**Kick-off: motor-ready linear axis with built-in gearbox**

Builders of small assembly cells want a linear axis that arrives ready for their own servo. We will make one: a guided slide, its drive, and an in-line 3:1 planetary gearbox, sold without a motor. The ratio is fixed because their controllers are already set for it. Plan for 300 a year. It is a middle-priced product: cost matters, but accuracy isn't to be traded for the last saving.

**Performance**
- Payload 24 kg, axis lying flat; thrust 400 N along the travel.
- At least 150 mm/s at the motor's rated speed.
- Stroke at least 320 mm. Users must be able to shorten it at one end, in steps of 50 mm or finer.
- Return to a position within 0.05 mm, approached from the same side.
- If the controller loses its position at rated speed, with full payload and the motor still pushing at its limit, either end must stop the slide before metal meets metal.

**Room and mass**
- At most 810 mm long without motor, 145 mm wide, and 90 mm high above the bed.
- The drive end may hang past the bed, and there reach up to 15 mm below the mounting face.
- At most 11 kg, so that one fitter can lift it.

**Interfaces**
- Bed: two rows of M5 screws 80 mm apart; their spacing along the rows varies.
- Motor: 200 W servo, 3,000 rpm rated, limited to 0.7 Nm by the controller; 50 mm pilot, four M5 screws on a 70 mm circle, shaft 14 x 30 mm.
- Tool plates: M5 screws; 9 mm centring sleeves on a 100 x 80 mm rectangle.
- A position signal near the drive end: 24 V DC, M8 three-pin plug.

**Surroundings**
- Indoor halls, 10 to 40 °C, with dust and small dropped parts; nothing may fall into the drive.
- Two shifts a day. The slide's guide and drive must take grease from the slide's end with the tool in place.

---

**1. What the motor must push**

The normal load is 400 N of thrust with 24 kg on the slide. The worst load is a stall or crash with the motor at its 0.7 Nm limit. The 200 W servo gives 200 / (2π x 50) = 0.64 Nm at 3,000 rpm, and behind the 3:1 gearbox the drive turns at 1,000 rpm.

**2. A ball screw, not a belt**

A toothed belt on a pulley as small as 15 mm needs 400 N x 7.5 mm = 3.0 Nm. The gearbox gives at most 3 x 0.7 = 2.1 Nm, so the belt fails on thrust.

A screw with 10 mm lead gives 1,000 x 10 / 60 = 167 mm/s; a 5 mm lead would give 83 and miss the target. Its torque is 400 x 0.010 / 2π / 0.9 = 0.71 Nm. With about 0.3 Nm of idle drag, that is 1.0 Nm at the screw and, with the gearbox's own losses, about 0.35 Nm at the motor. At the motor's limit the thrust is about (2.1 - 0.3) x 0.9 x 2π / 0.010 = 1.0 kN. I take a bought 12 x 10 rolled screw rated at 4.9 kN.

**3. Screw sunk between two rails**

Two 15 mm miniature rails stand 80 mm apart on an extruded profile, 633 x 120 x 44 mm. The screw lies in a channel between them, 22.5 mm above the bed, so the tool face is only 64 mm up.

Four guide blocks stand 155 mm apart along the travel. Thrust at the tool face acts 41.5 mm above the screw. The worst block carries 240 / 4 + 400 x 41.5 / 155 / 2 = 114 N, against a 4.61 kN rating.

**4. The thrust bearing hides under the slide**

Two angular contact bearings, 8 x 22 x 7, sit in a housing inside the channel, behind the drive cap. The slide is 202 mm long but the driver that holds the nut is only 40 mm, so the slide's overhang passes over the housing. Outside the cap, the 44 mm housing would add length and no stroke.

At the far end a 608 bearing floats in the end cap. Over 30 K the aluminium outgrows the steel by 633 x 11e-6 x 30 = 0.2 mm; the bearing lies 0.5 mm inside the cap's face, so it stays in its seat.

**5. Closing the slot without losing stroke**

Bellows that fold to a fifth of their open length need 320 / 4 = 80 mm at each end. That length gives no stroke, and the bellows would lie in the way of an end stop that users can move.

Instead a 12 mm polyurethane band clips under the slot's lips. The driver's 7 mm neck passes through the 8 mm slot. An acetal saddle on the driver lifts the band 10 mm over it, and a guide at each end of the slide presses it home.

**6. Ends meant to survive a runaway**

The moving parts hold an estimated 2.6 J at rated speed, most of it in rotating parts, and the motor adds 1 kN all the way.
- Far end: two polyurethane rods, 12 mm thick, have 8 mm to give. They must average (2.6 + 8) J / 8 mm = 1.3 kN.
- Drive end: a tube round the screw has 9.3 mm, and must average (2.6 + 9.3) J / 9.3 mm = 1.3 kN.

A force that rises evenly with the squeeze peaks at twice its average, so I take an estimated peak of 2.65 kN for the structure.

The rods meet a stop block clamped on the rails. A friction clamp could be set anywhere, but it could slip. I use the rails' own screw holes, every 40 mm: hollow steel pins fill the counterbores and take the crash in shear, 2,650 / (2 x 18.3 mm²) = 72 MPa.

**7. A gearbox that shares the screw's centre**

A 36-tooth sun, three 18-tooth planets and a 72-tooth ring give 1 + 72/36 = 3. At module 0.6 the ring's pitch circle is 43.2 mm, which leaves room for through-screws in a 64 mm body. At full thrust each planet takes 0.35 / 0.0108 / 3 = 11 N at the tooth, and 22 N at the motor's limit.

The bearing housing and the gearbox pilot in the same 26 mm bore of the drive cap. The cap has 0.4 mm of play round its dowels: the ball nut sets the line at assembly, and the gearbox follows. A keyed jaw coupling rated at 5 Nm, against 2.1 Nm at the motor's limit and about 4.7 Nm in a crash, joins screw and gearbox; it lies half in the bearing housing and half in the cap. The crash margin is too thin for an estimate, so the maker must confirm a peak rating before release.

The motor's shaft goes into a slit socket on the sun shaft, closed by a clamp ring.

**8. Processes for 300 a year**

- **Profile:** 6063-T6. About 190 m a year justifies a die. Rail seats, slot and band seat are milled in one set-up, so they are parallel.
- **Caps, slide, driver, stop block:** 6061-T6 milled from plate; 300 a year doesn't pay for casting tools. The slide's four block seats come from one set-up.
- **Bearing housing, output flange, motor adapter:** 6061-T6, turned, then milled or drilled. The adapter's register and both bearing seats share one chucking.
- **Bearing cover:** 7075-T6, milled.
- **Gears:** sun and planets in 16MnCr5, hobbed and case-hardened; ring in quenched and tempered 42CrMo4, broached right through, so its registers are wider than its teeth.
- **Band guides and saddle:** acetal, which slides on the band without grease.

**9. Bought parts, lead and grease**

Rails, blocks, ball screw, coupling, bearings, seals, band and fasteners are bought. A magnetic sensor drops into the profile's side groove, and a magnet under the slide trips it from 14 mm before the drive-end buffer. Its 2.5 mm lead ends in the M8 plug, which must be lifted off the profile before the axis runs.

A nipple in the slide's end feeds the nut through ducts in slide and driver. The blocks are greased at their end ports.

**10. Assembly and service**

1. Screw the rails down against their shoulders; press in the dowels.
2. Build slide, driver, screw and thrust bearing on the bench, and join them.
3. Run two blocks onto the rails, push the group over them, add the other two, and screw all four to the slide.
4. Fit the stop and the end cap.
5. Fit the drive cap, its own screws finger-tight, and screw the bearing housing to it. Run the slide up to it, then tighten the cap.
6. Clip the band in ahead of the slide, run the slide over it, and clamp both ends.
7. Build the gearbox, bolt it on, and tighten the coupling through the hole in the cap's top.
8. Fit and set the sensor.

To move the stop, take out its two screws and pins, slide it, and exchange two rail screws.

**11. Check against the brief**

| Target | Verdict |
|---|---|
| 24 kg payload | met with a centred load, 114 N on the worst block against 4.61 kN; off-centre loads must be worked out from the users' tools |
| 400 N thrust | met by calculation, 0.35 of 0.64 Nm |
| 150 mm/s | met, 167 |
| 3:1 ratio | met |
| Stroke 320 mm | met, 363 between buffers, with the stop in the last holes; 283 as delivered |
| Stop steps 50 mm | met, 40 |
| Return within 0.05 mm | to be tested |
| Crash at either end | not shown; the buffers' force over 8 and 9.3 mm must be measured, then each end tested |
| 810 mm long | met, 732.5 |
| 145 mm wide | met, 124 over the caps, about 128 with the lead |
| 90 mm high | met, 75 at the stop |
| 15 mm below the bed | met, 11.5 |
| 11 kg | met by estimate: 7.7 axis + 0.9 gearbox + 0.3 stop = 8.9 |
| Bed, motor, tool and plug interfaces | met: M5 nut slots 80 mm apart; pilot 50, four M5 on 70, socket for 14 x 30; M5 tool holes, sleeves on 100 x 80; 24 V, M8 three-pin |
| Two shifts a day | open; the life of screw, bearings, gears and band has to be calculated for the users' cycle |
| Dust and dropped parts | missed: the band covers the slot, but the key holes on top of the drive cap (9 mm) and the motor adapter (12.5 mm) are open and need plugs |
| Grease from the slide's end | met; the nut and two blocks from the drive end, the other two blocks from the far end |
| Middle price | not costed; bought parts and machining need pricing at 300 a year |

Trade-offs I accept:
- The stop can't be set between rail holes, and stands 11 mm above the tool face, so a tool plate mustn't overhang that end of the slide. If users' plates must, the block must be cut down below the tool face.
- Eight tool holes lie over the blocks' end caps and have only 5.4 mm of thread.
- Taking off the drive cap means lining it up again.
- A ball screw runs back, so upright use needs a motor with a brake.

design.py (build123d, millimetres) builds the pieces and their assembly, and ends with product, the parts list, where each made piece names the folder of its shop programs. Its other words: bodies: what moves as one, the first standing still; joins: how the copies of a body hold; joints: a tree, each at 0 in the pose drawn; after: joints that move first; holds_by: the pair that keeps a setting, or hand, or load; lifts_off: kept on by its weight, or free to be pulled out; loose: taken away before the rest moves; stops: copies that meet at the end of a range; couples: gears, screws, belts and cables; cables: drawn only; order: each copy with the way it comes from, and how far; show: about six seconds of the product at work; stands: false if it is held, hung or bolted down; mounted: what a wall, door or bench holds; comes_out: pulls right out; beside: lies by the product; planet: wheels on a carrier; bends: pressed aside as the other moves; carries: the load of its use; yearly: how many are made in a year; spec: the ratings, loads, sizes and flows of such a product; tools: tool points with their payload; unit: two parts of one bought reducer or screw. Part 1 of 3:

FILE: design.py
"""Twin-rail ball screw axis, size 125, with a 3:1 in-line planetary gearbox and no motor.

The travel runs along x, with the gearbox at +x. Heights are counted from the profile's underside.
Round pieces are drawn along their own z, with their x across the profile and their y upward.
"""
import math

from build123d import *


# ---------------------------------------------------------------- metric screws
PITCH = {2.5: 0.45, 3: 0.5, 4: 0.7, 5: 0.8}
CORE = {2.5: 2.05, 3: 2.5, 4: 3.3, 5: 4.2}  # tap drills
CLEARANCE = {2.5: 2.9, 3: 3.4, 4: 4.5, 5: 5.5}
HEAD_D = {2.5: 4.5, 3: 5.5, 4: 7, 5: 8.5}  # ISO 4762
HEAD_ROOM = {2.5: 4.8, 3: 6, 4: 8}  # counterbores
KEY_AF = {2.5: 2, 3: 2.5, 4: 3, 5: 4}
RUN_OUT = 2  # pitches of core hole below a blind thread
LEAD_IN, EDGE = 0.5, 0.3  # chamfers at bores, spigots and shaft ends, and at small seats
SPIGOT_PLAY = 0.04  # off the diameter of a pilot
DOWEL_D, DOWEL_L = 4, 10  # ISO 8734
DOWEL_SLIP, DOWEL_GRIP = 0.02, 0.02  # a pin's loose side is reamed oversize, its fixed side undersize
REAM_STOCK, REAM_ROOM = 0.2, 1  # the drill under a reamed hole: so much smaller, so much deeper

# ---------------------------------------------------------------- profile
LENGTH, WIDTH = 633, 120
AXIS_Z = 22.5  # the screw's axis, in line with the gearbox
LEDGE_Z, CROWN_Z = 42, 44
CROWN_TOP_W, CROWN_FOOT_W = 16, 48
PROFILE_CORNER_R = 1.5
CHANNEL_D, CHANNEL_H = 46, 33  # the screw's channel
SLOT_W, SLOT_LIP, UNDERCUT_W = 8, 0.9, 9.5  # under the band, whose barbs snap beneath the lips
VOID_Y, VOID_Z, VOID_W, VOID_H, VOID_R = 38.75, 19.75, 24.5, 21, 4  # two hollow chambers
T_SLOT = (5.2, 1.8, 11, 6.3)  # slot 5 for M5 slot nuts: opening, lip, inner width, depth
SIDE_SLOT_Z = 20
FOOT_SLOT_Y = 40  # two slots in the underside
SENSOR_SLOT = (5.2, 1.4, 6.6, 5.6)  # T-slot 8 for cylinder sensors: opening, lip, inner width, depth
SENSOR_Z = 36.3
SLOT_R = 0.5

# ---------------------------------------------------------------- rails and blocks: miniature guide 15
RAIL_Y, RAIL_Z = 40, 40
RAIL_W, RAIL_H, RAIL_WAIST = 15, 10, 12.6
RAIL_PITCH, RAIL_HOLES = 40, 16
RAIL_HOLE, RAIL_SINK, RAIL_LEAD_IN = 3.5, 4.5, 0.4
RAIL_SEAT_W = 15.6  # the rail lies against the inner shoulder
RAIL_SEAT_Y = RAIL_Y + (RAIL_SEAT_W - RAIL_W) / 2
RAIL_TOP = RAIL_Z + RAIL_H
BLOCK_W, BLOCK_H, BLOCK_GAP = 32, 16, 4
BLOCK_STEEL_L, BLOCK_L = 26.7, 42.1  # two blocks on each rail
BLOCK_HOLES_X, BLOCK_HOLES_Y, BLOCK_THREAD = 20, 25, 4
BLOCK_PLAY = 0.05
BLOCK_X = 77.5
BLOCK_TOP = RAIL_Z + BLOCK_H

# ---------------------------------------------------------------- caps
CAP_W, CAP_SIDE_H, CAP_H = 124, 46, 50.5
CAP_FOOT_Z = 0.5  # clear of the bed that the profile is bolted to
CAP_CORNER_R, CAP_CHAMFER = 1.5, 0.6
DRIVE_CAP_T, END_CAP_T = 21, 14
CAP_GRIP, CAP_THREAD = 9.5, 12  # metal under the M4 heads; thread in the profile
CAP_BORE = 26  # centres both the bearing housing and the gearbox
CAP_ACCESS_D, CAP_ACCESS_X, CAP_ACCESS_Y, CAP_ACCESS_DEPTH = 9, 10.5, -8.5, 21  # key hole over the coupling's screw
CAP_DOWEL_DEPTH, PROFILE_DOWEL_DEPTH = 6, 6
DRIVE_CAP_PLAY = 0.4  # round its dowels, so that it is set in line with the ball nut
FLOAT_SEAT_D, FLOAT_SEAT_DEPTH = 22.02, 12  # the 608 slides in it as the profile warms
BUFFER_D, BUFFER_H, BUFFER_STEM_D, BUFFER_STEM_L, BUFFER_HOLE_DEPTH = 6, 3, 4, 5, 6  # rubber, with a push-in stem
BUFFER_Y, CAP_BUFFER_Z, BUFFER_GRIP = 21, 45.5, 0.3  # the stem is so much thicker than its hole
ENTRY_R = 3.1  # corners of the end cap's openings, through which the slot nuts slide into the T-slots

# ---------------------------------------------------------------- cover band
BAND_W, BAND_T, BAND_PROUD = 12, 1.8, 0.3  # a clip-in strip for slot 8; it stands proud of the crown, so that the guides press it home
BAND_TOP = CROWN_Z + BAND_PROUD
BAND_Z = BAND_TOP - BAND_T
BAND_SEAT_W = BAND_W + 0.4
BAND_PLAY = 0.3  # under the guides' soles, and between barbs and lips
LEG_T, LEG_H, LEG_PLAY, BARB = 1, 2.5, 0.1, 0.3  # two legs, with barbs at 45 degrees
LEG_Y = SLOT_W / 2 - LEG_PLAY - LEG_T
BARB_DROP = SLOT_LIP + BAND_PLAY
BAND_LIFT, BAND_TOP_X, BAND_FOOT_X, BAND_BEND_R = 10, 26, 84, 60  # its way over the saddle
BAND_END = 4.6  # so far into each cap
BAND_POCKET_W, BAND_POCKET_H, BAND_POCKET_DEPTH, BAND_POCKET_R = 16, 4, 5.2, 1.6
LEG_HOLE_D, LEG_HOLE_Y, LEG_HOLE_Z = 3.5, 3.6, 41.3  # room for its legs in the caps
BAND_CLAMP_L, BAND_CLAMP_W, BAND_CLAMP_X = 4.6, 13, 2.6
BAND_CLAMP_T, BAND_SCREW_X, BAND_SQUEEZE = 2, 3.4, 0.25

# ---------------------------------------------------------------- slide
SLIDE_X = -72.5
SLIDE_L, SLIDE_W, SLIDE_Z, SLIDE_TOP = 202, 117, 44, 64
SLIDE_CHAMFER = 0.8
RECESS_W, RECESS_DEPTH = 44, 0.8
RELIEF_W, RELIEF_Z = 43, 47  # a gable that follows the profile's crown
BAND_WAY_W, BAND_WAY_Z = 14, 55
RAIL_WAY_W, RAIL_WAY_Z = 18, 51  # between the blocks
BLOCK_POCKET_X, BLOCK_POCKET_W, POCKET_R = 55, 32.4, 3.2
BLOCK_POCKET_YS = (-RAIL_Y - (BLOCK_POCKET_W - BLOCK_W) / 2, RAIL_Y)  # the near blocks lie against the inner wall, the far ones find their place
BLOCK_SCREW_SINK = 3.3
TOOL_THREAD, END_TOOL_THREAD = 8, 5.4  # depths of the M5 tool holes; those over the blocks' end caps keep a floor
SLEEVE_D, SLEEVE_BORE, SLEEVE_L, SLEEVE_SEAT = 9, 6.4, 4, 2.1  # seats 9 H7 for centring sleeves
PIN_SEAT_D = 5  # seats 5 H7 for centring pins
VANE_X, VANE_Z, VANE_THREAD = 28, 51, 5.5  # M4 for a switch vane, on both sides
PORT_HOLES, PORT_THREAD = [(8.5, 57), (17.5, 51)], 6  # blind M3 holes for accessories
GREASE_Y, GREASE_Z, NIPPLE_D, NIPPLE_L, NIPPLE_GRIP = 17.5, 57, 6, 6, 0.025  # the third port greases the ball nut
DUCT_D, DUCT_L, DUCT_DROP_X, DUCT_DROP_D = 5, 59.5, 43, 2.5  # from the nipple along the slide, and down to the yoke
MAGNET_L, MAGNET_T, MAGNET_H = 25, 1, 3  # keeps the sensor tripped from 14 mm before the buffer to the very end
MAGNET_X, MAGNET_WALL, MAGNET_ROOM, MAGNET_ROOM_R = 78.5, -57.6, (29, 4), 1.6  # a recess beside the front block
MAGNET_ROOM_AT = (MAGNET_X, MAGNET_WALL + MAGNET_ROOM[1] / 2)
GUIDE_L, GUIDE_W, GUIDE_SOLE = 30, 13.8, 12  # band guides, flush with the slide's ends
GUIDE_Z = BAND_TOP + BAND_PLAY
GUIDE_H = BAND_WAY_Z - GUIDE_Z
GUIDE_NOSE, GUIDE_TAIL, GUIDE_SCREW_X, GUIDE_SINK, GUIDE_THREAD = 1.5, 0.5, 7, 7.2, 5.5

# ---------------------------------------------------------------- crash buffers: polyurethane, 90 Shore A
# Each end stops the rated load from rated speed before metal meets, even while the motor still drives at its limit.
STOP_BUFFER_D, STOP_BUFFER_L, STOP_BUFFER_OUT = 12, 28, 8  # two rods, sunk in the slide's far end
STOP_BUFFER_Y, STOP_BUFFER_Z = 15.4, 54
BULGE_D, BULGE_DEPTH = 15, 16  # room for a squeezed rod
END_BUFFER_D, END_BUFFER_BORE, END_BUFFER_L, END_BUFFER_SEAT = 25, 15, 38, 4  # a tube round the screw, seated in the bearing cover

# ---------------------------------------------------------------- driver
DRIVER_L, DRIVER_W, DRIVER_H = 40, 32, 31
DRIVER_WALL, SCREW_ROOM_D = 9, 14  # the end that meets the buffer
NECK_W = 7
YOKE_L, YOKE_W, YOKE_Z, YOKE_TOP = 92, 42, 44.5, 51
YOKE_SEAT_L, YOKE_SEAT_W = 99, 43
YOKE_GROOVE_W, YOKE_FLOOR = 13, 48.5
YOKE_HOLE_X, YOKE_HOLE_Y, YOKE_SINK, YOKE_THREAD = 39, 13, 4, 8.6
YOKE_DOWEL_X, YOKE_DOWEL_OUT, SLIDE_DOWEL_DEPTH = -12, 4, 5
GREASE_GROOVE_W, GREASE_GROOVE_DEPTH, GREASE_WELL_Y = 2, 1.5, 12  # in the yoke's face, closed by the slide
CROSS_DUCT_Z, DUCT_PLUG_L, DUCT_THREAD = 46.5, 4, 5  # under the band, to the neck
NECK_DUCT_D, NECK_DUCT_L = 3.5, 40.6  # drilled up the neck from below; the nut's body shuts its mouth
SADDLE_T, SADDLE_WEB, SADDLE_RELIEF_L, SADDLE_PLAY = 5, 2, 34, 0.1  # acetal; it runs between the band's legs
SADDLE_TIP_X, SADDLE_Z = 88, 40.3  # its tips lie in the slot, below the band
SADDLE_SCREW_X, SADDLE_THREAD = 12, 7

# ---------------------------------------------------------------- ball screw 12 x 10 and its bearings
SCREW_D, LEAD = 12, 10
NUT_D, NUT_L, NUT_FLANGE_D, NUT_FLANGE_T, NUT_FLAT, NUT_PCD = 24, 40, 40, 10, 30, 32
NUT_PLAY, NUT_THREAD = 0.02, 11.5  # the nut's body, 24 g6, is its pilot in the driver's bore, 24 H7
NUT_LUBE_D = 2  # its lube hole lies under the neck's duct
JOURNAL_D, SCREW_END_D = 8, 6
BEARING_708 = BEARING_608 = (8, 22, 7)  # bore, outside, width
FLOAT_GAP, FLOAT_JOURNAL_L = 0.5, 10
CIRCLIP_T, CIRCLIP_GROOVE_D, CIRCLIP_GROOVE_W = 0.8, 7.6, 0.9  # DIN 471
CIRCLIP_SHAPE = (3.2, 1.5, 2.4, 1.8, 1.2)  # lugs' height, back, lugs' width, gap, pliers' holes
HOUSING_L, HOUSING_D, HOUSING_FLATS = 44, 42, 32
HOUSING_ROOM_D, HOUSING_SHOULDER_D, HOUSING_SHOULDER_T = 22.5, 18.5, 3
HOUSING_THREAD, HOUSING_SCREW_SINK, HOUSING_ACCESS_D, HOUSING_ACCESS_DEPTH = 9, 3.5, 6, 11
PILOT_L = 3
COVER_T, COVER_NIP = 12, 0.3  # the bearing pair stands out by the nip, so that the cover always clamps it
FIXED_Z = -HOUSING_L - COVER_NIP
HOUSING_SEAT = FIXED_Z + 2 * BEARING_708[2]  # the shoulder behind the pair
SPACER_D, SPACER_L = 12, 4
COUPLING_D, COUPLING_L, HUB_L = 20, 30, 10
HUB_SCREW_Y, HUB_SCREW_SEAT = -6.7, 3
COUPLING_X = CAP_ACCESS_X + HUB_L / 2 - COUPLING_L  # from the profile's end
HOUSING_ACCESS = (HUB_SCREW_Y, COUPLING_X + HUB_L / 2)
KEY_W, KEY_L, KEY_DEPTH = 2, 6, 1.2  # DIN 6885 A

# ---------------------------------------------------------------- travel stop
STOP_L, STOP_W, STOP_H, STOP_CHAMFER = 40, 100, 25, 0.6
STOP_TOP = RAIL_TOP + STOP_H
STOP_HOLE, STOP_PIN_X = 2, -14.5  # its screws take the place of a pair of rail screws, two pitches from the last
STOP_X = (STOP_HOLE - (RAIL_HOLES - 1) / 2) * RAIL_PITCH - STOP_PIN_X
STOP_SINK_D, STOP_SINK = 8, 6  # depth
STOP_PIN_Z = STOP_TOP - STOP_SINK
STOP_PIN_D, STOP_PIN_L, STOP_FLANGE_D, STOP_FLANGE_T = HEAD_ROOM[3] - 0.1, 23, 7.5, 2  # hollow dowels that fill the rails' counterbores
TONGUE_W, TONGUE_Z = 2 * RAIL_Y - RAIL_W - 0.4, 45  # with upright sides, between the rails

# ---------------------------------------------------------------- gearbox, along z from the drive cap's outer face
GEARBOX_D, GEARBOX_CHAMFER = 64, 0.4
FLANGE_END, RING_END, ADAPTER_END = 9.5, 37.5, 64.5
MODULE, PRESSURE_ANGLE, BACKLASH = 0.6, 20, 0.028
TOOTH_THINNING = BACKLASH / 2  # each gear of a mesh gives half of the backlash
SUN_TEETH, PLANET_TEETH, PLANETS = 36, 18, 3
RING_TEETH = SUN_TEETH + 2 * PLANET_TEETH
RATIO = 1 + RING_TEETH / SUN_TEETH
PLANET_ORBIT = MODULE * (SUN_TEETH + PLANET_TEETH) / 2
PLANET_ANGLES = [90 + k * 360 / PLANETS for k in range(PLANETS)]
RING_TIP_D, RING_TEETH_FROM, RING_TEETH_TO = 42.2, 12.5, 26.5  # tips shortened to clear the planets' roots
REGISTER_D = 48  # centres flange and adapter in the ring housing
TIE_R, TIE_SINK, TIE_THREAD = 27.5, 3.3, 7  # M3 screws that hold the gearbox together
MOUNT_SINK, MOUNT_THREAD = 12, 9  # M4 screws that hold it on the cap
BEARING_6902, BEARING_6707, BEARING_6704, BEARING_685 = (15, 28, 7), (35, 44, 5), (20, 27, 4), (5, 11, 5)
GEARBOX_BEARINGS = (BEARING_6902, BEARING_6707, BEARING_6704, BEARING_685)
JOURNAL_GRIPS, SEAT_PLAY = (0.005, 0.007, 0.006, 0.002), 0.01  # inner rings are pressed on, k5 (the 685 js5), and outer rings slide in H7
FRONT_JOURNAL, REAR_JOURNAL, INPUT_JOURNAL, PILOT_JOURNAL = (bore + grip for (bore, _, _), grip in zip(GEARBOX_BEARINGS, JOURNAL_GRIPS))
FRONT_SEAT, REAR_SEAT, INPUT_SEAT, PILOT_SEAT = (outside + SEAT_PLAY for _, outside, _ in GEARBOX_BEARINGS)
OUTPUT_SEAL, INPUT_SEAL = (12, 19, 5), (20, 26, 4)
RELIEF = 0.5  # beside a bearing's other ring
END_FLOAT = 0.2  # behind the adapter's two outer rings, so that the housings' lengths never load the bearings
SEAL_GRIP = 0.2  # a seal's rubber case is so much larger than its seat
FRONT_BEARING_Z, REAR_BEARING_Z = 3.5, 27
FLANGE_SPIGOT_END, FLANGE_RECESS_D, FLANGE_RELIEF_D, FLANGE_LIP_D = 12, 42, 24.5, 16
OUTPUT_D, OUTPUT_END, OUTPUT_KEY_Z = 8, -13, -9
CARRIER_D, CARRIER_BORE, CARRIER_RELIEF_D = 40, 24, 9
CARRIER_SHOULDERS = (18.5, 37.5)  # for the front and the rear bearing
WINDOW_FROM, WINDOW_TO, WINDOW_D, WINDOW_R = 14.5, 22.7, 36, 26  # cut by a side-and-face cutter
PLANET_W, PIN_D, PIN_L, PIN_Z, SHIM_D, SHIM_T = 7, 3, 13.8, 11.2, 6, 0.5
NEEDLE_D, NEEDLE_PLAY, PIN_GRIP = 1, 0.008, 0.015  # a cage K 3 x 5 x 7 runs on a pin of 3 h5, in a bore of 5 G6
PLANET_BORE = PIN_D + 2 * NEEDLE_D + NEEDLE_PLAY
PLANET_Z = (WINDOW_FROM + WINDOW_TO - PLANET_W) / 2
SUN_FROM, SUN_TO, SUN_NOSE_D, SUN_NECK_D, SUN_COLLAR_D, SUN_COLLAR_L = 15, 23, 6.6, 19, 21.8, 1.5
INPUT_BEARING_Z = REAR_BEARING_Z + BEARING_6707[2] + RELIEF
ADAPTER_RELIEF_D, ADAPTER_LIP_D, ADAPTER_LIP_T = 41, 24.5, 0.8
INPUT_SEAL_Z = INPUT_BEARING_Z + BEARING_6704[2] + END_FLOAT + ADAPTER_LIP_T
SEAL_CONE_FROM, SEAL_CONE_TO = 40.5, 42.3  # lead-in for the input seal's lip, ISO 6194-1
MOTOR_SHAFT_D, SOCKET_D, SOCKET_FLOOR, SOCKET_END, SLIT_W = 14, 18, 33.5, 58, 1.5  # for a 14 x 30 servo shaft
CLAMP_D, CLAMP_Z, CLAMP_W = 35, 42, 13
CLAMP_RELIEF_D, CLAMP_RELIEF_L = 18.4, 4  # clears the socket's stiff root, so that the ring bears on the slit part
CLAMP_SCREW_Y, CLAMP_SCREW_SEAT, CLAMP_HINGE = 13, 5, 3
RETAINER_T, RETAINER_GROOVE_D, RETAINER_GROOVE_W = 1.2, 17, 1.3  # DIN 471; it keeps the slack ring on the socket
RETAINER_SHAPE = (3.9, 2.4, 4, 3.6, 2)  # lugs' height, back, lugs' width, gap, pliers' holes
RETAINER_Z = CLAMP_Z + CLAMP_W + 0.1
ADAPTER_W, ADAPTER_CORNER, ADAPTER_CHAMFER, ADAPTER_ROOM_D = 68, 6, 0.6, 40
ADAPTER_ACCESS, ADAPTER_ACCESS_D, ADAPTER_ACCESS_DEPTH = (CLAMP_SCREW_Y, CLAMP_Z + CLAMP_W / 2), 12.5, 30
MOTOR_PILOT_D, MOTOR_PILOT_DEPTH, MOTOR_PCD, MOTOR_THREAD = 50, 4, 70, 10  # face of a 60 mm servo: pilot 50, 4 x M5 on 70
LIFT = ADAPTER_W / 2 - AXIS_Z  # the adapter reaches below the profile

# ---------------------------------------------------------------- sensor, lead and accessories
SENSOR_X, SENSOR_L, SENSOR_CLAMP_X = 270, 25, 7  # it senses 13 mm from its tip
OUTLET_D, OUTLET_END_D, OUTLET_L = 4.8, 4, 8  # the sleeve where its lead leaves it
LEAD_D = 2.5
PLUG_D, PLUG_RING_L, PLUG_L = 9.6, 11, 37
PLUG_X, PLUG_Y, PLUG_TURN = 245, 22.5, -23.5
MARKER_D, MARKER_L = 5, 16
BAG_X, BAG_Y, BAG_L, BAG_W, BAG_H, BAG_SEAM, BAG_FILM = 95, -88, 160, 60, 17, 4, 0.3
BAG_RISE = (0.15, 0.85, 1, 0.95, 0.95, 1, 0.75)  # its height, from the closed end to the mouth


def fours(a, b):
    """The four places at plus and minus a, plus and minus b."""
    return [(-a, -b), (a, -b), (a, b), (-a, b)]


def polar(radius, angle):
    return radius * math.cos(math.radians(angle)), radius * math.sin(math.radians(angle))


# ---------------------------------------------------------------- hole patterns: (x, y) from above, (y, z) on end faces
RAIL_XS = [(k - (RAIL_HOLES - 1) / 2) * RAIL_PITCH for k in range(RAIL_HOLES)]
RAIL_THREADS = [(x, y) for y in (-RAIL_Y, RAIL_Y) for x in RAIL_XS]
RAIL_SCREWS = [(x, y) for x, y in RAIL_THREADS if x != RAIL_XS[STOP_HOLE]]
CAP_SCREWS = [(-55.5, 8), (-49.5, 34), (49.5, 34), (55.5, 8)]
CAP_DOWELS = [(-33, 35.5), (33, 35.5)]
CAP_BUFFERS = [(-BUFFER_Y, CAP_BUFFER_Z), (BUFFER_Y, CAP_BUFFER_Z)]
LEG_HOLES = [(-LEG_HOLE_Y, LEG_HOLE_Z), (LEG_HOLE_Y, LEG_HOLE_Z)]
NUT_ENTRIES = [entry for side in (-1, 1) for entry in (  # middle and size: a window at each side slot, a notch at each foot slot
    ((side * (WIDTH - T_SLOT[3]) / 2, SIDE_SLOT_Z), (T_SLOT[3], T_SLOT[2])), ((side * FOOT_SLOT_Y, 0), (T_SLOT[2], 2 * T_SLOT[3])))]
STOP_BUFFERS = [(-STOP_BUFFER_Y, STOP_BUFFER_Z), (STOP_BUFFER_Y, STOP_BUFFER_Z)]
STOP_PINS = [(STOP_PIN_X, -RAIL_Y), (STOP_PIN_X, RAIL_Y)]
BLOCKS = fours(BLOCK_X, RAIL_Y)
BLOCK_HOLES = fours(BLOCK_HOLES_X / 2, BLOCK_HOLES_Y / 2)
BLOCK_SCREWS = [(x + dx, y + dy) for x, y in BLOCKS for dx, dy in BLOCK_HOLES]
END_TOOL_HOLES = fours(95, 30) + fours(95, 50)
TOOL_HOLES = fours(45, 30) + fours(45, 50) + [(x, y) for y in (-RAIL_Y, RAIL_Y) for x in (-15, 5)]
SLEEVE_SEATS = [(x, y) for y in (-RAIL_Y, RAIL_Y) for x in (-55, 45)]
PIN_SEATS = {depth: [(x, -RAIL_Y), (x, RAIL_Y)] for x, depth in ((-5, 8), (15, 3))}
VANE_HOLES = [(-VANE_X, VANE_Z), (VANE_X, VANE_Z)]
YOKE_SCREWS = fours(YOKE_HOLE_X, YOKE_HOLE_Y)
YOKE_DOWELS = [(YOKE_DOWEL_X, -YOKE_HOLE_Y), (YOKE_DOWEL_X, YOKE_HOLE_Y)]
GREASE_GROOVE = [(DUCT_DROP_X, GREASE_Y), (0, GREASE_Y), (0, GREASE_WELL_Y)]
SADDLE_SCREWS = [(-SADDLE_SCREW_X, 0), (SADDLE_SCREW_X, 0)]
GUIDE_SCREWS = [(side * (SLIDE_L / 2 - GUIDE_SCREW_X), 0) for side in (-1, 1)]
# about the screw's axis: (across, up)
NUT_SCREWS = [polar(NUT_PCD / 2, a) for a in (45, 135, 225, 315)]
HOUSING_SCREWS = fours(15.5, 8)
MOUNT_SCREWS = fours(25, 13)
TIE_SCREWS = [polar(TIE_R, a) for a in (0, 90, 180, 270)]
MOTOR_SCREWS = [polar(MOTOR_PCD / 2, a) for a in (45, 135, 225, 315)]
PLANET_PINS = [polar(PLANET_ORBIT, a) for a in PLANET_ANGLES]

UP = (Align.CENTER, Align.CENTER, Align.MIN)
DOWN = (Align.CENTER, Align.CENTER, Align.MAX)


# ================================================================ features that many pieces share
def facing(way, at, points):
    """Places on the face at this coordinate that looks this way; points give the other two coordinates, in order."""
    k = "XYZ".index(way[1])
    normal = [float(way[0] + "1") * (i == k) for i in range(3)]
    return Locations(*[Plane((*p[:k], at, *p[k:]), z_dir=normal).location for p in points])


def about_axis(points):
    return [(y, AXIS_Z + z) for y, z in points]


def blind_hole(d, depth):
    Cylinder(d / 2, depth, align=DOWN, mode=Mode.SUBTRACT)


def tapped_hole(size, depth):
    blind_hole(size, depth)
    blind_hole(CORE[size], depth + RUN_OUT * PITCH[size])


def reamed_hole(d, depth):
    blind_hole(d, depth)
    blind_hole(round(d) - REAM_STOCK, depth + REAM_ROOM)


def screw_hole(size, sink, depth):
    blind_hole(HEAD_ROOM[size], sink)
    blind_hole(CLEARANCE[size], depth)


def broken(corners):
    """A closed (diameter, z) outline; a third number chamfers that corner by so much."""
    points = []
    for before, corner, after in zip([corners[-1], *corners], corners, [*corners[1:], corners[0]]):
        d, z = corner[:2]
        if len(corner) == 2:
            points.append((d, z))
            continue
        for other in (before, after):
            step = corner[2] / math.hypot((other[0] - d) / 2, other[1] - z)
            points.append((d + (other[0] - d) * step, z + (other[1] - z) * step))
    return points


def half_section(corners):
    """The sketch that a round piece is revolved from."""
    with BuildSketch(Plane.XZ) as section:
        with BuildLine():
            Polyline(*[(d / 2, z) for d, z in broken(corners)], close=True)
        make_face()
    return section.sketch


def gear_outline(teeth, root_d, tip_d, thinning, turn=0):
    """Involute teeth, the first centred on x; each flank is an arc through three points of the involute."""
    alpha = math.radians(PRESSURE_ANGLE)
    pitch_r, root, tip = MODULE * teeth / 2, root_d / 2, tip_d / 2
    base = pitch_r * math.cos(alpha)

    def half_angle(r):
        a = math.acos(base / max(r, base))
        return math.degrees((math.pi * MODULE / 2 - thinning) / (2 * pitch_r) + math.tan(alpha) - alpha - math.tan(a) + a)

    flank = [max(root, base), pitch_r, tip]
    with BuildSketch() as outline:
        with BuildLine():
            for k in range(teeth):
                middle, step = turn + k * 360 / teeth, 360 / teeth
                for side in (-1, 1):
                    ThreePointArc(*[polar(r, middle + side * half_angle(r)) for r in flank])
                    if root < base:
                        Line(*[polar(r, middle + side * half_angle(base)) for r in (root, base)])
                ThreePointArc(*[polar(tip, middle + side * half_angle(tip)) for side in (-1, 0, 1)])
                ThreePointArc(*[polar(root, middle + a) for a in (half_angle(root), step / 2, step - half_angle(root))])
        make_face()
    return outline.sketch


def tip_d(teeth):
    return MODULE * (teeth + 2)


def root_d(teeth):
    return MODULE * (teeth - 2.5)


def tooth_gaps(teeth):
    """What the hob takes from a blank."""
    with BuildSketch() as gaps:
        Circle(tip_d(teeth) / 2 + MODULE)
        add(gear_outline(teeth, root_d(teeth), tip_d(teeth) + MODULE / 4, TOOTH_THINNING), mode=Mode.SUBTRACT)
    return gaps.sketch


def t_slot(opening, lip, inner_w, depth):
    """A T-slot that opens toward -y, with its mouth on y = 0."""
    with BuildSketch() as slot:
        Rectangle(opening, 2 * lip + 1)
        with Locations((0, (lip + depth) / 2)):
            RectangleRounded(inner_w, depth - lip, SLOT_R)
    return slot.sketch


# ================================================================ frame
def profile_section(seat_stock=0, slot=True):
    """The extrusion; the die leaves seat_stock in the rail seats, and a web where the slot and the band's seat are milled."""
    with BuildSketch() as section:
        with BuildLine():
            Polyline((0, 0), (WIDTH / 2, 0), (WIDTH / 2, LEDGE_Z), (CROWN_FOOT_W / 2, LEDGE_Z), (CROWN_TOP_W / 2, CROWN_Z), (0, CROWN_Z), close=True)
        make_face()
        fillet(section.vertices().group_by(Axis.X)[-1], PROFILE_CORNER_R)
        with Locations((RAIL_SEAT_Y, RAIL_Z + seat_stock)):
            Rectangle(RAIL_SEAT_W - 2 * seat_stock, RAIL_H, align=(Align.CENTER, Align.MIN), mode=Mode.SUBTRACT)
        with Locations((VOID_Y, VOID_Z)):
            RectangleRounded(VOID_W, VOID_H, VOID_R, mode=Mode.SUBTRACT)
        with Locations((FOOT_SLOT_Y, 0), Location((WIDTH / 2, SIDE_SLOT_Z), 90)):
            add(t_slot(*T_SLOT), mode=Mode.SUBTRACT)
        with Locations(Location((WIDTH / 2, SENSOR_Z), 90)):
            add(t_slot(*SENSOR_SLOT), mode=Mode.SUBTRACT)
        mirror(about=Plane.YZ)
        with Locations((0, AXIS_Z)):
            add(flatted_circle(CHANNEL_D, CHANNEL_H), mode=Mode.SUBTRACT)
            RectangleRounded(UNDERCUT_W, BAND_Z - SLOT_LIP - AXIS_Z, SLOT_R, align=(Align.CENTER, Align.MIN), mode=Mode.SUBTRACT)
        if slot:
            with Locations((0, CROWN_Z)):
                Rectangle(SLOT_W, CROWN_Z - AXIS_Z, align=(Align.CENTER, Align.MAX), mode=Mode.SUBTRACT)
                Rectangle(BAND_SEAT_W, CROWN_Z - BAND_Z, align=(Align.CENTER, Align.MAX), mode=Mode.SUBTRACT)
    return section.sketch


def flatted_circle(d, flats):
    with BuildSketch() as shape:
        Circle(d / 2)
        Rectangle(2 * d, flats, mode=Mode.INTERSECT)
    return shape.sketch


def make_profile():
    with BuildPart() as profile:
        extrude(Plane.YZ.offset(-LENGTH / 2) * profile_section(), amount=LENGTH, dir=(1, 0, 0))
        with facing("+Z", RAIL_Z, RAIL_THREADS):
            blind_hole(3, RAIL_Z - VOID_Z)  # M3, through into the chamber
        for way, x in (("-X", -LENGTH / 2), ("+X", LENGTH / 2)):
            with facing(way, x, CAP_SCREWS):
                tapped_hole(4, CAP_THREAD)
            with facing(way, x, CAP_DOWELS):
                blind_hole(DOWEL_D - DOWEL_GRIP, PROFILE_DOWEL_DEPTH)
    return profile.part


def cap_outline():
    with BuildSketch() as outline:
        with BuildLine():
            Polyline((-CAP_W / 2, CAP_SIDE_H), (-CAP_W / 2, CAP_FOOT_Z), (CAP_W / 2, CAP_FOOT_Z), (CAP_W / 2, CAP_SIDE_H))
            ThreePointArc((CAP_W / 2, CAP_SIDE_H), (0, CAP_H), (-CAP_W / 2, CAP_SIDE_H))
        make_face()
        fillet(outline.vertices(), CAP_CORNER_R)
    return outline.sketch


def cap_body(thickness):
    """What both caps have; the face against the profile lies on x = 0."""
    with BuildPart() as cap:
        extrude(Plane.YZ * cap_outline(), amount=thickness, dir=(1, 0, 0))
        chamfer(cap.faces().sort_by(Axis.X)[-1].edges(), CAP_CHAMFER)
        with facing("+X", thickness, CAP_SCREWS):
            screw_hole(4, thickness - CAP_GRIP, thickness)
        with facing("-X", 0, CAP_BUFFERS):
            blind_hole(BUFFER_STEM_D, BUFFER_HOLE_DEPTH)
        with BuildSketch(Plane.YZ):
            with Locations((0, BAND_Z + BAND_POCKET_H / 2)):
                RectangleRounded(BAND_POCKET_W, BAND_POCKET_H, BAND_POCKET_R)
        extrude(amount=BAND_POCKET_DEPTH, mode=Mode.SUBTRACT)
        with facing("-X", 0, LEG_HOLES):
            blind_hole(LEG_HOLE_D, BAND_POCKET_DEPTH)
        with facing("+Z", CAP_H, [(BAND_SCREW_X, 0)]):
            blind_hole(3, CAP_H - BAND_TOP)  # M3 for the band's set screw
    return cap.part


def make_drive_cap():
    with BuildPart() as cap:
        add(cap_body(DRIVE_CAP_T))
        with facing("-X", 0, CAP_DOWELS):
            blind_hole(DOWEL_D + DRIVE_CAP_PLAY, CAP_DOWEL_DEPTH)
        bore = [(0, 0), (CAP_BORE + 2 * LEAD_IN, 0), (CAP_BORE, LEAD_IN), (CAP_BORE, DRIVE_CAP_T - LEAD_IN), (CAP_BORE + 2 * LEAD_IN, DRIVE_CAP_T), (0, DRIVE_CAP_T)]
        revolve(Pos(0, 0, AXIS_Z) * Rot(0, 90, 0) * half_section(bore), Axis((0, 0, AXIS_Z), (1, 0, 0)), mode=Mode.SUBTRACT)
        with facing("+X", DRIVE_CAP_T, about_axis(HOUSING_SCREWS)):
            screw_hole(3, HOUSING_SCREW_SINK, DRIVE_CAP_T)
        with facing("+X", DRIVE_CAP_T, about_axis(MOUNT_SCREWS)):
            tapped_hole(4, MOUNT_THREAD)
        with facing("+Z", CAP_H, [(CAP_ACCESS_X, CAP_ACCESS_Y)]):
            blind_hole(CAP_ACCESS_D, CAP_ACCESS_DEPTH)
    return cap.part


def make_end_cap():
    with BuildPart() as cap:
        add(cap_body(END_CAP_T))
        with facing("-X", 0, CAP_DOWELS):
            reamed_hole(DOWEL_D + DOWEL_SLIP, CAP_DOWEL_DEPTH)
        seat = [(0, 0), (FLOAT_SEAT_D + 2 * LEAD_IN, 0), (FLOAT_SEAT_D, LEAD_IN), (FLOAT_SEAT_D, FLOAT_SEAT_DEPTH), (0, FLOAT_SEAT_DEPTH)]
        revolve(Pos(0, 0, AXIS_Z) * Rot(0, 90, 0) * half_section(seat), Axis((0, 0, AXIS_Z), (1, 0, 0)), mode=Mode.SUBTRACT)
        with BuildSketch(Plane.YZ):
            for middle, size in NUT_ENTRIES:
                with Locations(middle):
                    RectangleRounded(*size, ENTRY_R)
        extrude(amount=END_CAP_T, mode=Mode.SUBTRACT)
    return cap.part


def band_path():
    """The corners of the band's underside, (x, z): in its seat, up over the saddle, and down again."""
    end = LENGTH / 2 + BAND_END
    return [(-end, 0), (SLIDE_X - BAND_FOOT_X, 0), (SLIDE_X - BAND_TOP_X, BAND_LIFT), (SLIDE_X + BAND_TOP_X, BAND_LIFT), (SLIDE_X + BAND_FOOT_X, 0), (end, 0)]


def band_section():
    outer, crest = LEG_Y + LEG_T, SLOT_W / 2 + BARB
    with BuildSketch() as section:
        with BuildLine():
            Polyline((0, 0), (LEG_Y, 0), (LEG_Y, -LEG_H), (outer - BARB, -LEG_H), (crest, -BARB_DROP - BARB), (outer, LEG_PLAY - BARB_DROP), (outer, 0),
                     (BAND_W / 2, 0), (BAND_W / 2, BAND_T), (0, BAND_T), close=True)
        make_face()
        mirror(about=Plane.YZ)
    return section.sketch


def make_cover_band():
    """Clipped into the slot from end to end, but for the hump that travels with the slide."""
    with BuildPart() as band:
        with BuildLine(Plane.XZ) as way:
            FilletPolyline(*band_path(), radius=BAND_BEND_R)
        with BuildSketch(Plane.YZ.offset(band_path()[0][0])):
            add(band_section())
        sweep(path=way.wire())
    return band.part


def make_band_clamp():
    with BuildPart() as clamp:
        with BuildSketch():
            RectangleRounded(BAND_CLAMP_L, BAND_CLAMP_W, 1)
        extrude(amount=BAND_CLAMP_T)
    return clamp.part


# ================================================================ slide
def make_slide():
    with BuildPart() as slide:
        with BuildSketch(Plane.XY.offset(SLIDE_Z)):
            Rectangle(SLIDE_L, SLIDE_W)
        extrude(amount=SLIDE_TOP - SLIDE_Z)
        chamfer(slide.faces().sort_by(Axis.Z)[-1].edges(), SLIDE_CHAMFER)
        with Locations((0, 0, SLIDE_TOP)):
            Box(SLIDE_L, RECESS_W, RECESS_DEPTH, align=DOWN, mode=Mode.SUBTRACT)
        # the underside: ways for crown, band and rails, seats for driver and blocks
        with BuildSketch(Plane.YZ):
            with BuildLine():
                Polyline((-RELIEF_W / 2, SLIDE_Z), (RELIEF_W / 2, SLIDE_Z), (BAND_WAY_W / 2, RELIEF_Z), (-BAND_WAY_W / 2, RELIEF_Z), close=True)
            make_face()
        extrude(amount=SLIDE_L / 2, both=True, mode=Mode.SUBTRACT)
        for y, width, top in ((0, BAND_WAY_W, BAND_WAY_Z), (-RAIL_Y, RAIL_WAY_W, RAIL_WAY_Z), (RAIL_Y, RAIL_WAY_W, RAIL_WAY_Z)):
            with Locations((0, y, SLIDE_Z)):
                Box(SLIDE_L, width, top - SLIDE_Z, align=UP, mode=Mode.SUBTRACT)
        with BuildSketch(Plane.XY.offset(SLIDE_Z)):
            RectangleRounded(YOKE_SEAT_L, YOKE_SEAT_W, POCKET_R)
        extrude(amount=YOKE_TOP - SLIDE_Z, mode=Mode.SUBTRACT)
        with BuildSketch(Plane.XY.offset(SLIDE_Z)):
            with Locations(*[(x, y) for x in (-SLIDE_L / 2, SLIDE_L / 2) for y in BLOCK_POCKET_YS]):
                RectangleRounded(SLIDE_L - 2 * BLOCK_POCKET_X, BLOCK_POCKET_W, POCKET_R)
        extrude(amount=BLOCK_TOP - SLIDE_Z, mode=Mode.SUBTRACT)
        with facing("-Z", YOKE_TOP, YOKE_SCREWS):
            tapped_hole(4, YOKE_THREAD)
        with facing("-Z", YOKE_TOP, YOKE_DOWELS):
            reamed_hole(DOWEL_D + DOWEL_SLIP, SLIDE_DOWEL_DEPTH)
        with facing("-Z", BAND_WAY_Z, GUIDE_SCREWS):
            tapped_hole(3, GUIDE_THREAD)
        with BuildSketch(Plane.XY.offset(SLIDE_Z)):
            with Locations(MAGNET_ROOM_AT):
                RectangleRounded(*MAGNET_ROOM, MAGNET_ROOM_R)
        extrude(amount=MAGNET_H, mode=Mode.SUBTRACT)
        # the tool face
        with facing("+Z", SLIDE_TOP, BLOCK_SCREWS):
            screw_hole(3, BLOCK_SCREW_SINK, SLIDE_TOP - BLOCK_TOP)
        with facing("+Z", SLIDE_TOP, END_TOOL_HOLES):
            tapped_hole(5, END_TOOL_THREAD)
        with facing("+Z", SLIDE_TOP, TOOL_HOLES):
            tapped_hole(5, TOOL_THREAD)
        with facing("+Z", SLIDE_TOP, SLEEVE_SEATS):
            blind_hole(SLEEVE_D, SLEEVE_SEAT)
        for depth, points in PIN_SEATS.items():
            with facing("+Z", SLIDE_TOP, points):
                reamed_hole(PIN_SEAT_D, depth)
        # sides and ends
        for way, y in (("-Y", -SLIDE_W / 2), ("+Y", SLIDE_W / 2)):
            with facing(way, y, VANE_HOLES):
                tapped_hole(4, VANE_THREAD)
        with facing("+X", SLIDE_L / 2, PORT_HOLES):
            tapped_hole(3, PORT_THREAD)
        with facing("+X", SLIDE_L / 2, [(GREASE_Y, GREASE_Z)]):
            reamed_hole(NIPPLE_D, NIPPLE_L)
            blind_hole(DUCT_D, DUCT_L)
        with facing("-Z", YOKE_TOP, GREASE_GROOVE[:1]):
            blind_hole(DUCT_DROP_D, GREASE_Z - YOKE_TOP)
        with facing("-X", -SLIDE_L / 2, STOP_BUFFERS):
            blind_hole(STOP_BUFFER_D - BUFFER_GRIP, STOP_BUFFER_L - STOP_BUFFER_OUT)
            blind_hole(BULGE_D, BULGE_DEPTH)
    return slide.part


DRIVER_INSIDE = [(0, -DRIVER_L / 2), (NUT_D + 2 * LEAD_IN, -DRIVER_L / 2), (NUT_D, LEAD_IN - DRIVER_L / 2), (NUT_D, DRIVER_L / 2 - DRIVER_WALL),
                 (SCREW_ROOM_D, DRIVER_L / 2 - DRIVER_WALL), (SCREW_ROOM_D, DRIVER_L / 2), (0, DRIVER_L / 2)]


def make_driver():
    """Holds the ball nut in the channel; its neck rises through the slot, and carries the yoke and the band's saddle."""
    with BuildPart() as driver:
        with Locations((0, 0, AXIS_Z)):
            Box(DRIVER_L, DRIVER_W, DRIVER_H)
            Box(DRIVER_L, NECK_W, YOKE_Z - AXIS_Z, align=UP)
        with Locations((0, 0, YOKE_Z)):
            Box(YOKE_L, YOKE_W, YOKE_TOP - YOKE_Z, align=UP)
        with Locations((0, 0, YOKE_FLOOR)):
            Box(YOKE_L, YOKE_GROOVE_W, YOKE_TOP - YOKE_FLOOR, align=UP, mode=Mode.SUBTRACT)
        with BuildSketch(Plane.XY.offset(YOKE_Z)):
            with Locations((-YOKE_L / 2, 0), (YOKE_L / 2, 0)):
                RectangleRounded(YOKE_L - DRIVER_L, YOKE_GROOVE_W, POCKET_R)
        extrude(amount=YOKE_FLOOR - YOKE_Z, mode=Mode.SUBTRACT)
        revolve(Pos(0, 0, AXIS_Z) * Rot(0, 90, 0) * half_section(DRIVER_INSIDE), Axis((0, 0, AXIS_Z), (1, 0, 0)), mode=Mode.SUBTRACT)
        with facing("-X", -DRIVER_L / 2, about_axis(NUT_SCREWS)):
            tapped_hole(4, NUT_THREAD)
        with facing("-Z", YOKE_Z, YOKE_SCREWS):
            screw_hole(4, YOKE_SINK, YOKE_TOP - YOKE_Z)
        with facing("+Z", YOKE_TOP, YOKE_DOWELS):
            blind_hole(DOWEL_D - DOWEL_GRIP, YOKE_TOP - YOKE_Z)
        with facing("+Z", YOKE_FLOOR, SADDLE_SCREWS):
            tapped_hole(2.5, SADDLE_THREAD)
        # the grease's way: along the yoke, down a well, across under the band, and down the neck
        with BuildSketch(Plane.XY.offset(YOKE_TOP)):
            for start, end in zip(GREASE_GROOVE, GREASE_GROOVE[1:]):
                SlotArc(Edge.make_line(start, end), GREASE_GROOVE_W)
        extrude(amount=-GREASE_GROOVE_DEPTH, mode=Mode.SUBTRACT)
        with facing("+Z", YOKE_TOP, GREASE_GROOVE[-1:]):
            blind_hole(GREASE_GROOVE_W, YOKE_TOP - CROSS_DUCT_Z)
        with facing("+Y", YOKE_W / 2, [(0, CROSS_DUCT_Z)]):
            blind_hole(2.5, DUCT_THREAD)  # M2.5 for the plug
            blind_hole(CORE[2.5], YOKE_W / 2)
        with facing("-Z", AXIS_Z - DRIVER_H / 2, [(0, 0)]):
            blind_hole(NECK_DUCT_D, NECK_DUCT_L)
    return driver.part


def saddle_outline():
    """Seen from the side: two wedges that straddle the driver's neck, and a web between them for the screws."""
    top, neck, relief = BAND_Z + BAND_LIFT, DRIVER_L / 2 + SADDLE_PLAY, SADDLE_RELIEF_L / 2
    tip = BAND_Z - BAND_LIFT * (SADDLE_TIP_X - BAND_FOOT_X) / (BAND_FOOT_X - BAND_TOP_X)
    with BuildSketch() as outline:
        with BuildLine():
            FilletPolyline((relief, top), (BAND_TOP_X, top), (SADDLE_TIP_X, tip), radius=BAND_BEND_R)
            Polyline((SADDLE_TIP_X, tip), (SADDLE_TIP_X, SADDLE_Z), (neck, SADDLE_Z), (neck, YOKE_FLOOR), (0, YOKE_FLOOR),
                     (0, YOKE_FLOOR + SADDLE_WEB), (relief, YOKE_FLOOR + SADDLE_WEB), (relief, top))
        make_face()
        mirror(about=Plane.YZ)
    return outline.sketch


def make_band_saddle():
    """Its leading wedge unclips the band and lifts it over the driver; it scoops up a new band's end in the same way."""
    with BuildPart() as saddle:
        extrude(Plane.XZ * saddle_outline(), amount=SADDLE_T / 2, both=True)
        with facing("+Z", YOKE_FLOOR + SADDLE_WEB, SADDLE_SCREWS):
            blind_hole(CLEARANCE[2.5], SADDLE_WEB)
    return saddle.part


def guide_outline():
    """Seen from the side; the sole lies on z = 0, and the slide's end on x = 0."""
    with BuildSketch() as outline:
        with BuildLine():
            Polyline((-GUIDE_L, GUIDE_H), (-GUIDE_L, GUIDE_H - GUIDE_TAIL), (-GUIDE_SOLE, 0), (-GUIDE_NOSE, 0), (0, GUIDE_NOSE), (0, GUIDE_H), close=True)
        make_face()
    return outline.sketch


def make_band_guide():
    """Its ramp leads the band down from the saddle, and its sole clips it home."""
    with BuildPart() as guide:
        extrude(Plane.XZ * guide_outline(), amount=GUIDE_W / 2, both=True)
        with facing("-Z", 0, [(-GUIDE_SCREW_X, 0)]):
            screw_hole(3, GUIDE_SINK, GUIDE_H)
    return guide.part


# ================================================================ travel stop and buffers
def make_stop_block():
    """Two long screws clamp it on the rails; with them and their pins out, it slides along to another pair of holes."""
    with BuildPart() as block:
        with Locations((0, 0, RAIL_TOP)):
            Box(STOP_L, STOP_W, STOP_H, align=UP)
            Box(STOP_L, TONGUE_W, RAIL_TOP - TONGUE_Z, align=DOWN)
        chamfer(block.faces().sort_by(Axis.Z)[-1].edges(), STOP_CHAMFER)
        with facing("+Z", STOP_TOP, STOP_PINS):
            blind_hole(STOP_SINK_D, STOP_SINK)
            blind_hole(HEAD_ROOM[3], STOP_H)
    return block.part


STOP_PIN_OUTSIDE = [(STOP_PIN_D, -STOP_PIN_L, EDGE), (STOP_PIN_D, 0), (STOP_FLANGE_D, 0), (STOP_FLANGE_D, STOP_FLANGE_T)]
STOP_PIN_INSIDE = [(CLEARANCE[3], STOP_FLANGE_T), (CLEARANCE[3], -STOP_PIN_L)]


def make_stop_pin():
    """It drops in only over a rail's hole. Its flange passes the screw's pull to the block, and its shank takes a crash in shear."""
    with BuildPart() as pin:
        revolve(half_section(STOP_PIN_OUTSIDE + STOP_PIN_INSIDE), Axis.Z)
    return pin.part


def make_stop_buffer():
    with BuildPart() as buffer:
        Cylinder(STOP_BUFFER_D / 2, STOP_BUFFER_L, align=UP)
    return buffer.part


def make_end_buffer():
    with BuildPart() as buffer:
        Cylinder(END_BUFFER_D / 2, END_BUFFER_L, align=UP)
        Hole(END_BUFFER_BORE / 2)
    return buffer.part


# ================================================================ the screw's fixed bearing, along z from the drive cap's inner face
HOUSING_OUTSIDE = [(HOUSING_D, -HOUSING_L, LEAD_IN), (HOUSING_D, 0, LEAD_IN), (CAP_BORE - SPIGOT_PLAY, 0), (CAP_BORE - SPIGOT_PLAY, PILOT_L, LEAD_IN)]
HOUSING_INSIDE = [(HOUSING_ROOM_D, PILOT_L), (HOUSING_ROOM_D, HOUSING_SEAT + HOUSING_SHOULDER_T), (HOUSING_SHOULDER_D, HOUSING_SEAT + HOUSING_SHOULDER_T),
                  (HOUSING_SHOULDER_D, HOUSING_SEAT), (BEARING_708[1], HOUSING_SEAT), (BEARING_708[1], -HOUSING_L, LEAD_IN)]


def make_bearing_housing():
    with BuildPart() as housing:
        revolve(half_section(HOUSING_OUTSIDE + HOUSING_INSIDE), Axis.Z)
        Box(2 * HOUSING_D, HOUSING_FLATS, 3 * HOUSING_L, mode=Mode.INTERSECT)
        for way, z in (("+Z", 0), ("-Z", -HOUSING_L)):
            with facing(way, z, HOUSING_SCREWS):
                tapped_hole(3, HOUSING_THREAD)
        with facing("+Y", HOUSING_FLATS / 2, [HOUSING_ACCESS]):
            blind_hole(HOUSING_ACCESS_D, HOUSING_ACCESS_DEPTH)  # key hole over the coupling's first screw
    return housing.part


def make_bearing_cover():
    with BuildPart() as cover:
        with BuildSketch():
            add(flatted_circle(HOUSING_D, HOUSING_FLATS))
            Circle(END_BUFFER_BORE / 2, mode=Mode.SUBTRACT)
            with Locations(*HOUSING_SCREWS):
                Circle(CLEARANCE[3] / 2, mode=Mode.SUBTRACT)
        extrude(amount=COVER_T)
        with facing("+Z", COVER_T, [(0, 0)]):
            blind_hole(HOUSING_SHOULDER_D, RELIEF)
        with facing("-Z", 0, [(0, 0)]):
            blind_hole(END_BUFFER_D - BUFFER_GRIP, END_BUFFER_SEAT)
        chamfer(cover.faces().sort_by(Axis.Z)[0].inner_wires().sort_by(SortBy.LENGTH)[-1].edges(), LEAD_IN)
    return cover.part


SPACER_BORE = JOURNAL_D + 0.1


def make_bearing_spacer():
    with BuildPart() as spacer:
        Cylinder(SPACER_D / 2, SPACER_L, align=UP)
        Hole(SPACER_BORE / 2)
    return spacer.part


# ================================================================ gearbox
FRONT_BEARING_END = FRONT_BEARING_Z + BEARING_6902[2]
REAR_BEARING_END = REAR_BEARING_Z + BEARING_6707[2]
OUTPUT_SEAL_END = OUTPUT_SEAL[2] - PILOT_L
FLANGE_OUTSIDE = [(CAP_BORE - SPIGOT_PLAY, -PILOT_L, LEAD_IN), (CAP_BORE - SPIGOT_PLAY, 0), (GEARBOX_D, 0, GEARBOX_CHAMFER), (GEARBOX_D, FLANGE_END, GEARBOX_CHAMFER),
                  (REGISTER_D - SPIGOT_PLAY, FLANGE_END), (REGISTER_D - SPIGOT_PLAY, FLANGE_SPIGOT_END, LEAD_IN)]
FLANGE_INSIDE = [(FLANGE_RECESS_D, FLANGE_SPIGOT_END), (FLANGE_RECESS_D, FRONT_BEARING_END), (FRONT_SEAT, FRONT_BEARING_END, LEAD_IN), (FRONT_SEAT, FRONT_BEARING_Z),
                 (FLANGE_RELIEF_D, FRONT_BEARING_Z), (FLANGE_RELIEF_D, FRONT_BEARING_Z - RELIEF), (FLANGE_LIP_D, FRONT_BEARING_Z - RELIEF), (FLANGE_LIP_D, OUTPUT_SEAL_END),
                 (OUTPUT_SEAL[1], OUTPUT_SEAL_END), (OUTPUT_SEAL[1], -PILOT_L, LEAD_IN)]

def make_output_flange():
    with BuildPart() as flange:
        revolve(half_section(FLANGE_OUTSIDE + FLANGE_INSIDE), Axis.Z)
        with facing("-Z", 0, TIE_SCREWS):
            screw_hole(3, TIE_SINK, FLANGE_END)
        with facing("-Z", 0, MOUNT_SCREWS):
            blind_hole(CLEARANCE[4], FLANGE_END)
    return flange.part


RING_OUTSIDE = [(GEARBOX_D, FLANGE_END, GEARBOX_CHAMFER), (GEARBOX_D, RING_END, GEARBOX_CHAMFER)]
RING_INSIDE = [(REGISTER_D, RING_END, LEAD_IN), (REGISTER_D, RING_TEETH_TO, LEAD_IN), (RING_TIP_D, RING_TEETH_TO), (RING_TIP_D, RING_TEETH_FROM), (REGISTER_D, RING_TEETH_FROM, LEAD_IN), (REGISTER_D, FLANGE_END, LEAD_IN)]


def ring_broach():
    """The room inside the ring gear's teeth."""
    return gear_outline(RING_TEETH, RING_TIP_D - MODULE / 10, MODULE * (RING_TEETH + 2.5), -TOOTH_THINNING, turn=180 / RING_TEETH)


def make_ring_housing():
    with BuildPart() as ring:
        revolve(half_section(RING_OUTSIDE + RING_INSIDE), Axis.Z)
        extrude(ring_broach(), amount=RING_END, dir=(0, 0, 1), mode=Mode.SUBTRACT)
        with Locations(*TIE_SCREWS):
            Hole(CLEARANCE[3] / 2, RING_END)
        with Locations(*MOUNT_SCREWS):
            Hole(CLEARANCE[4] / 2, RING_END)
    return ring.part


PILOT_BEARING_Z = WINDOW_FROM - BEARING_685[2]
CARRIER_FACE = FRONT_BEARING_END + RELIEF
CARRIER_OUTSIDE = [(0, OUTPUT_END), (OUTPUT_D, OUTPUT_END, LEAD_IN), (OUTPUT_D, -PILOT_L - 1), (OUTPUT_SEAL[0], -PILOT_L - 1, 1), (OUTPUT_SEAL[0], FRONT_BEARING_Z),
                   (FRONT_JOURNAL, FRONT_BEARING_Z, LEAD_IN), (FRONT_JOURNAL, FRONT_BEARING_END), (CARRIER_SHOULDERS[0], FRONT_BEARING_END), (CARRIER_SHOULDERS[0], CARRIER_FACE),
                   (CARRIER_D, CARRIER_FACE, LEAD_IN), (CARRIER_D, REAR_BEARING_Z - RELIEF, LEAD_IN), (CARRIER_SHOULDERS[1], REAR_BEARING_Z - RELIEF), (CARRIER_SHOULDERS[1], REAR_BEARING_Z),
                   (REAR_JOURNAL, REAR_BEARING_Z), (REAR_JOURNAL, REAR_BEARING_END, LEAD_IN)]
CARRIER_INSIDE = [(CARRIER_BORE, REAR_BEARING_END, LEAD_IN), (CARRIER_BORE, WINDOW_FROM), (PILOT_SEAT, WINDOW_FROM, EDGE), (PILOT_SEAT, PILOT_BEARING_Z),
                  (CARRIER_RELIEF_D, PILOT_BEARING_Z), (CARRIER_RELIEF_D, PILOT_BEARING_Z - 1), (0, PILOT_BEARING_Z - 1)]
PIN_HOLE_DEPTH, PIN_DRILL, PIN_HOLE_ROOM = PIN_Z + PIN_L - CARRIER_FACE, 2.9, 0.55


def keyway(shaft_d, z):
    """A DIN 6885 keyway's outline on the +x side of a shaft, at its floor."""
    with BuildSketch(Plane.YZ.offset(shaft_d / 2 - KEY_DEPTH)) as slot:
        with Locations((0, z)):
            SlotOverall(KEY_L, KEY_W, rotation=90)
    return slot.sketch


def make_planet_carrier():
    """One piece with the output shaft; the planets go in through three windows."""
    with BuildPart() as carrier:
        revolve(half_section(CARRIER_OUTSIDE + CARRIER_INSIDE), Axis.Z)
        with BuildSketch(Plane.XY.offset(WINDOW_FROM)):
            with PolarLocations(WINDOW_R, PLANETS, PLANET_ANGLES[0]):
                Circle(WINDOW_D / 2)
        extrude(amount=WINDOW_TO - WINDOW_FROM, mode=Mode.SUBTRACT)
        with facing("-Z", CARRIER_FACE, PLANET_PINS):
            blind_hole(PIN_D - PIN_GRIP, PIN_HOLE_DEPTH)
            blind_hole(PIN_DRILL, PIN_HOLE_DEPTH + PIN_HOLE_ROOM)
        extrude(keyway(OUTPUT_D, OUTPUT_KEY_Z), amount=KEY_W, dir=(1, 0, 0), mode=Mode.SUBTRACT)
    return carrier.part


def make_planet():
    with BuildPart() as planet:
        Cylinder(tip_d(PLANET_TEETH) / 2, PLANET_W, align=UP)
        extrude(tooth_gaps(PLANET_TEETH), amount=PLANET_W, dir=(0, 0, 1), mode=Mode.SUBTRACT)
        Hole(PLANET_BORE / 2)  # the needles' outer race
    return planet.part


SUN_OUTSIDE = [(0, PILOT_BEARING_Z), (PILOT_JOURNAL, PILOT_BEARING_Z, LEAD_IN), (PILOT_JOURNAL, WINDOW_FROM), (SUN_NOSE_D, WINDOW_FROM), (SUN_NOSE_D, SUN_FROM),
               (tip_d(SUN_TEETH), SUN_FROM, EDGE), (tip_d(SUN_TEETH), SUN_TO), (SUN_NECK_D, SUN_TO), (SUN_NECK_D, INPUT_BEARING_Z - SUN_COLLAR_L), (SUN_COLLAR_D, INPUT_BEARING_Z - SUN_COLLAR_L),
               (SUN_COLLAR_D, INPUT_BEARING_Z), (INPUT_JOURNAL, INPUT_BEARING_Z), (INPUT_JOURNAL, SEAL_CONE_FROM), (SOCKET_D - SPIGOT_PLAY, SEAL_CONE_TO), (SOCKET_D - SPIGOT_PLAY, SOCKET_END, LEAD_IN)]
SUN_INSIDE = [(MOTOR_SHAFT_D, SOCKET_END, LEAD_IN), (MOTOR_SHAFT_D, SOCKET_FLOOR, LEAD_IN), (0, SOCKET_FLOOR)]
SOCKET_SLIT_FROM = CLAMP_Z + 1


def make_sun_shaft():
    """The sun is cut on the input shaft, whose slit socket takes the motor's shaft."""
    with BuildPart() as shaft:
        revolve(half_section(SUN_OUTSIDE + SUN_INSIDE), Axis.Z)
        extrude(Pos(0, 0, SUN_FROM) * tooth_gaps(SUN_TEETH), amount=SUN_TO - SUN_FROM, dir=(0, 0, 1), mode=Mode.SUBTRACT)
        with BuildSketch(Plane.XY.offset(RETAINER_Z)):
            Circle(SOCKET_D / 2)
            Circle(RETAINER_GROOVE_D / 2, mode=Mode.SUBTRACT)
        extrude(amount=RETAINER_GROOVE_W, mode=Mode.SUBTRACT)
        with Locations((0, 0, SOCKET_SLIT_FROM)):
            Box(2 * SOCKET_D, SLIT_W, SOCKET_END, align=UP, mode=Mode.SUBTRACT)
    return shaft.part


CLAMP_OUTSIDE = [(CLAMP_D, -CLAMP_W / 2, LEAD_IN), (CLAMP_D, CLAMP_W / 2, LEAD_IN)]
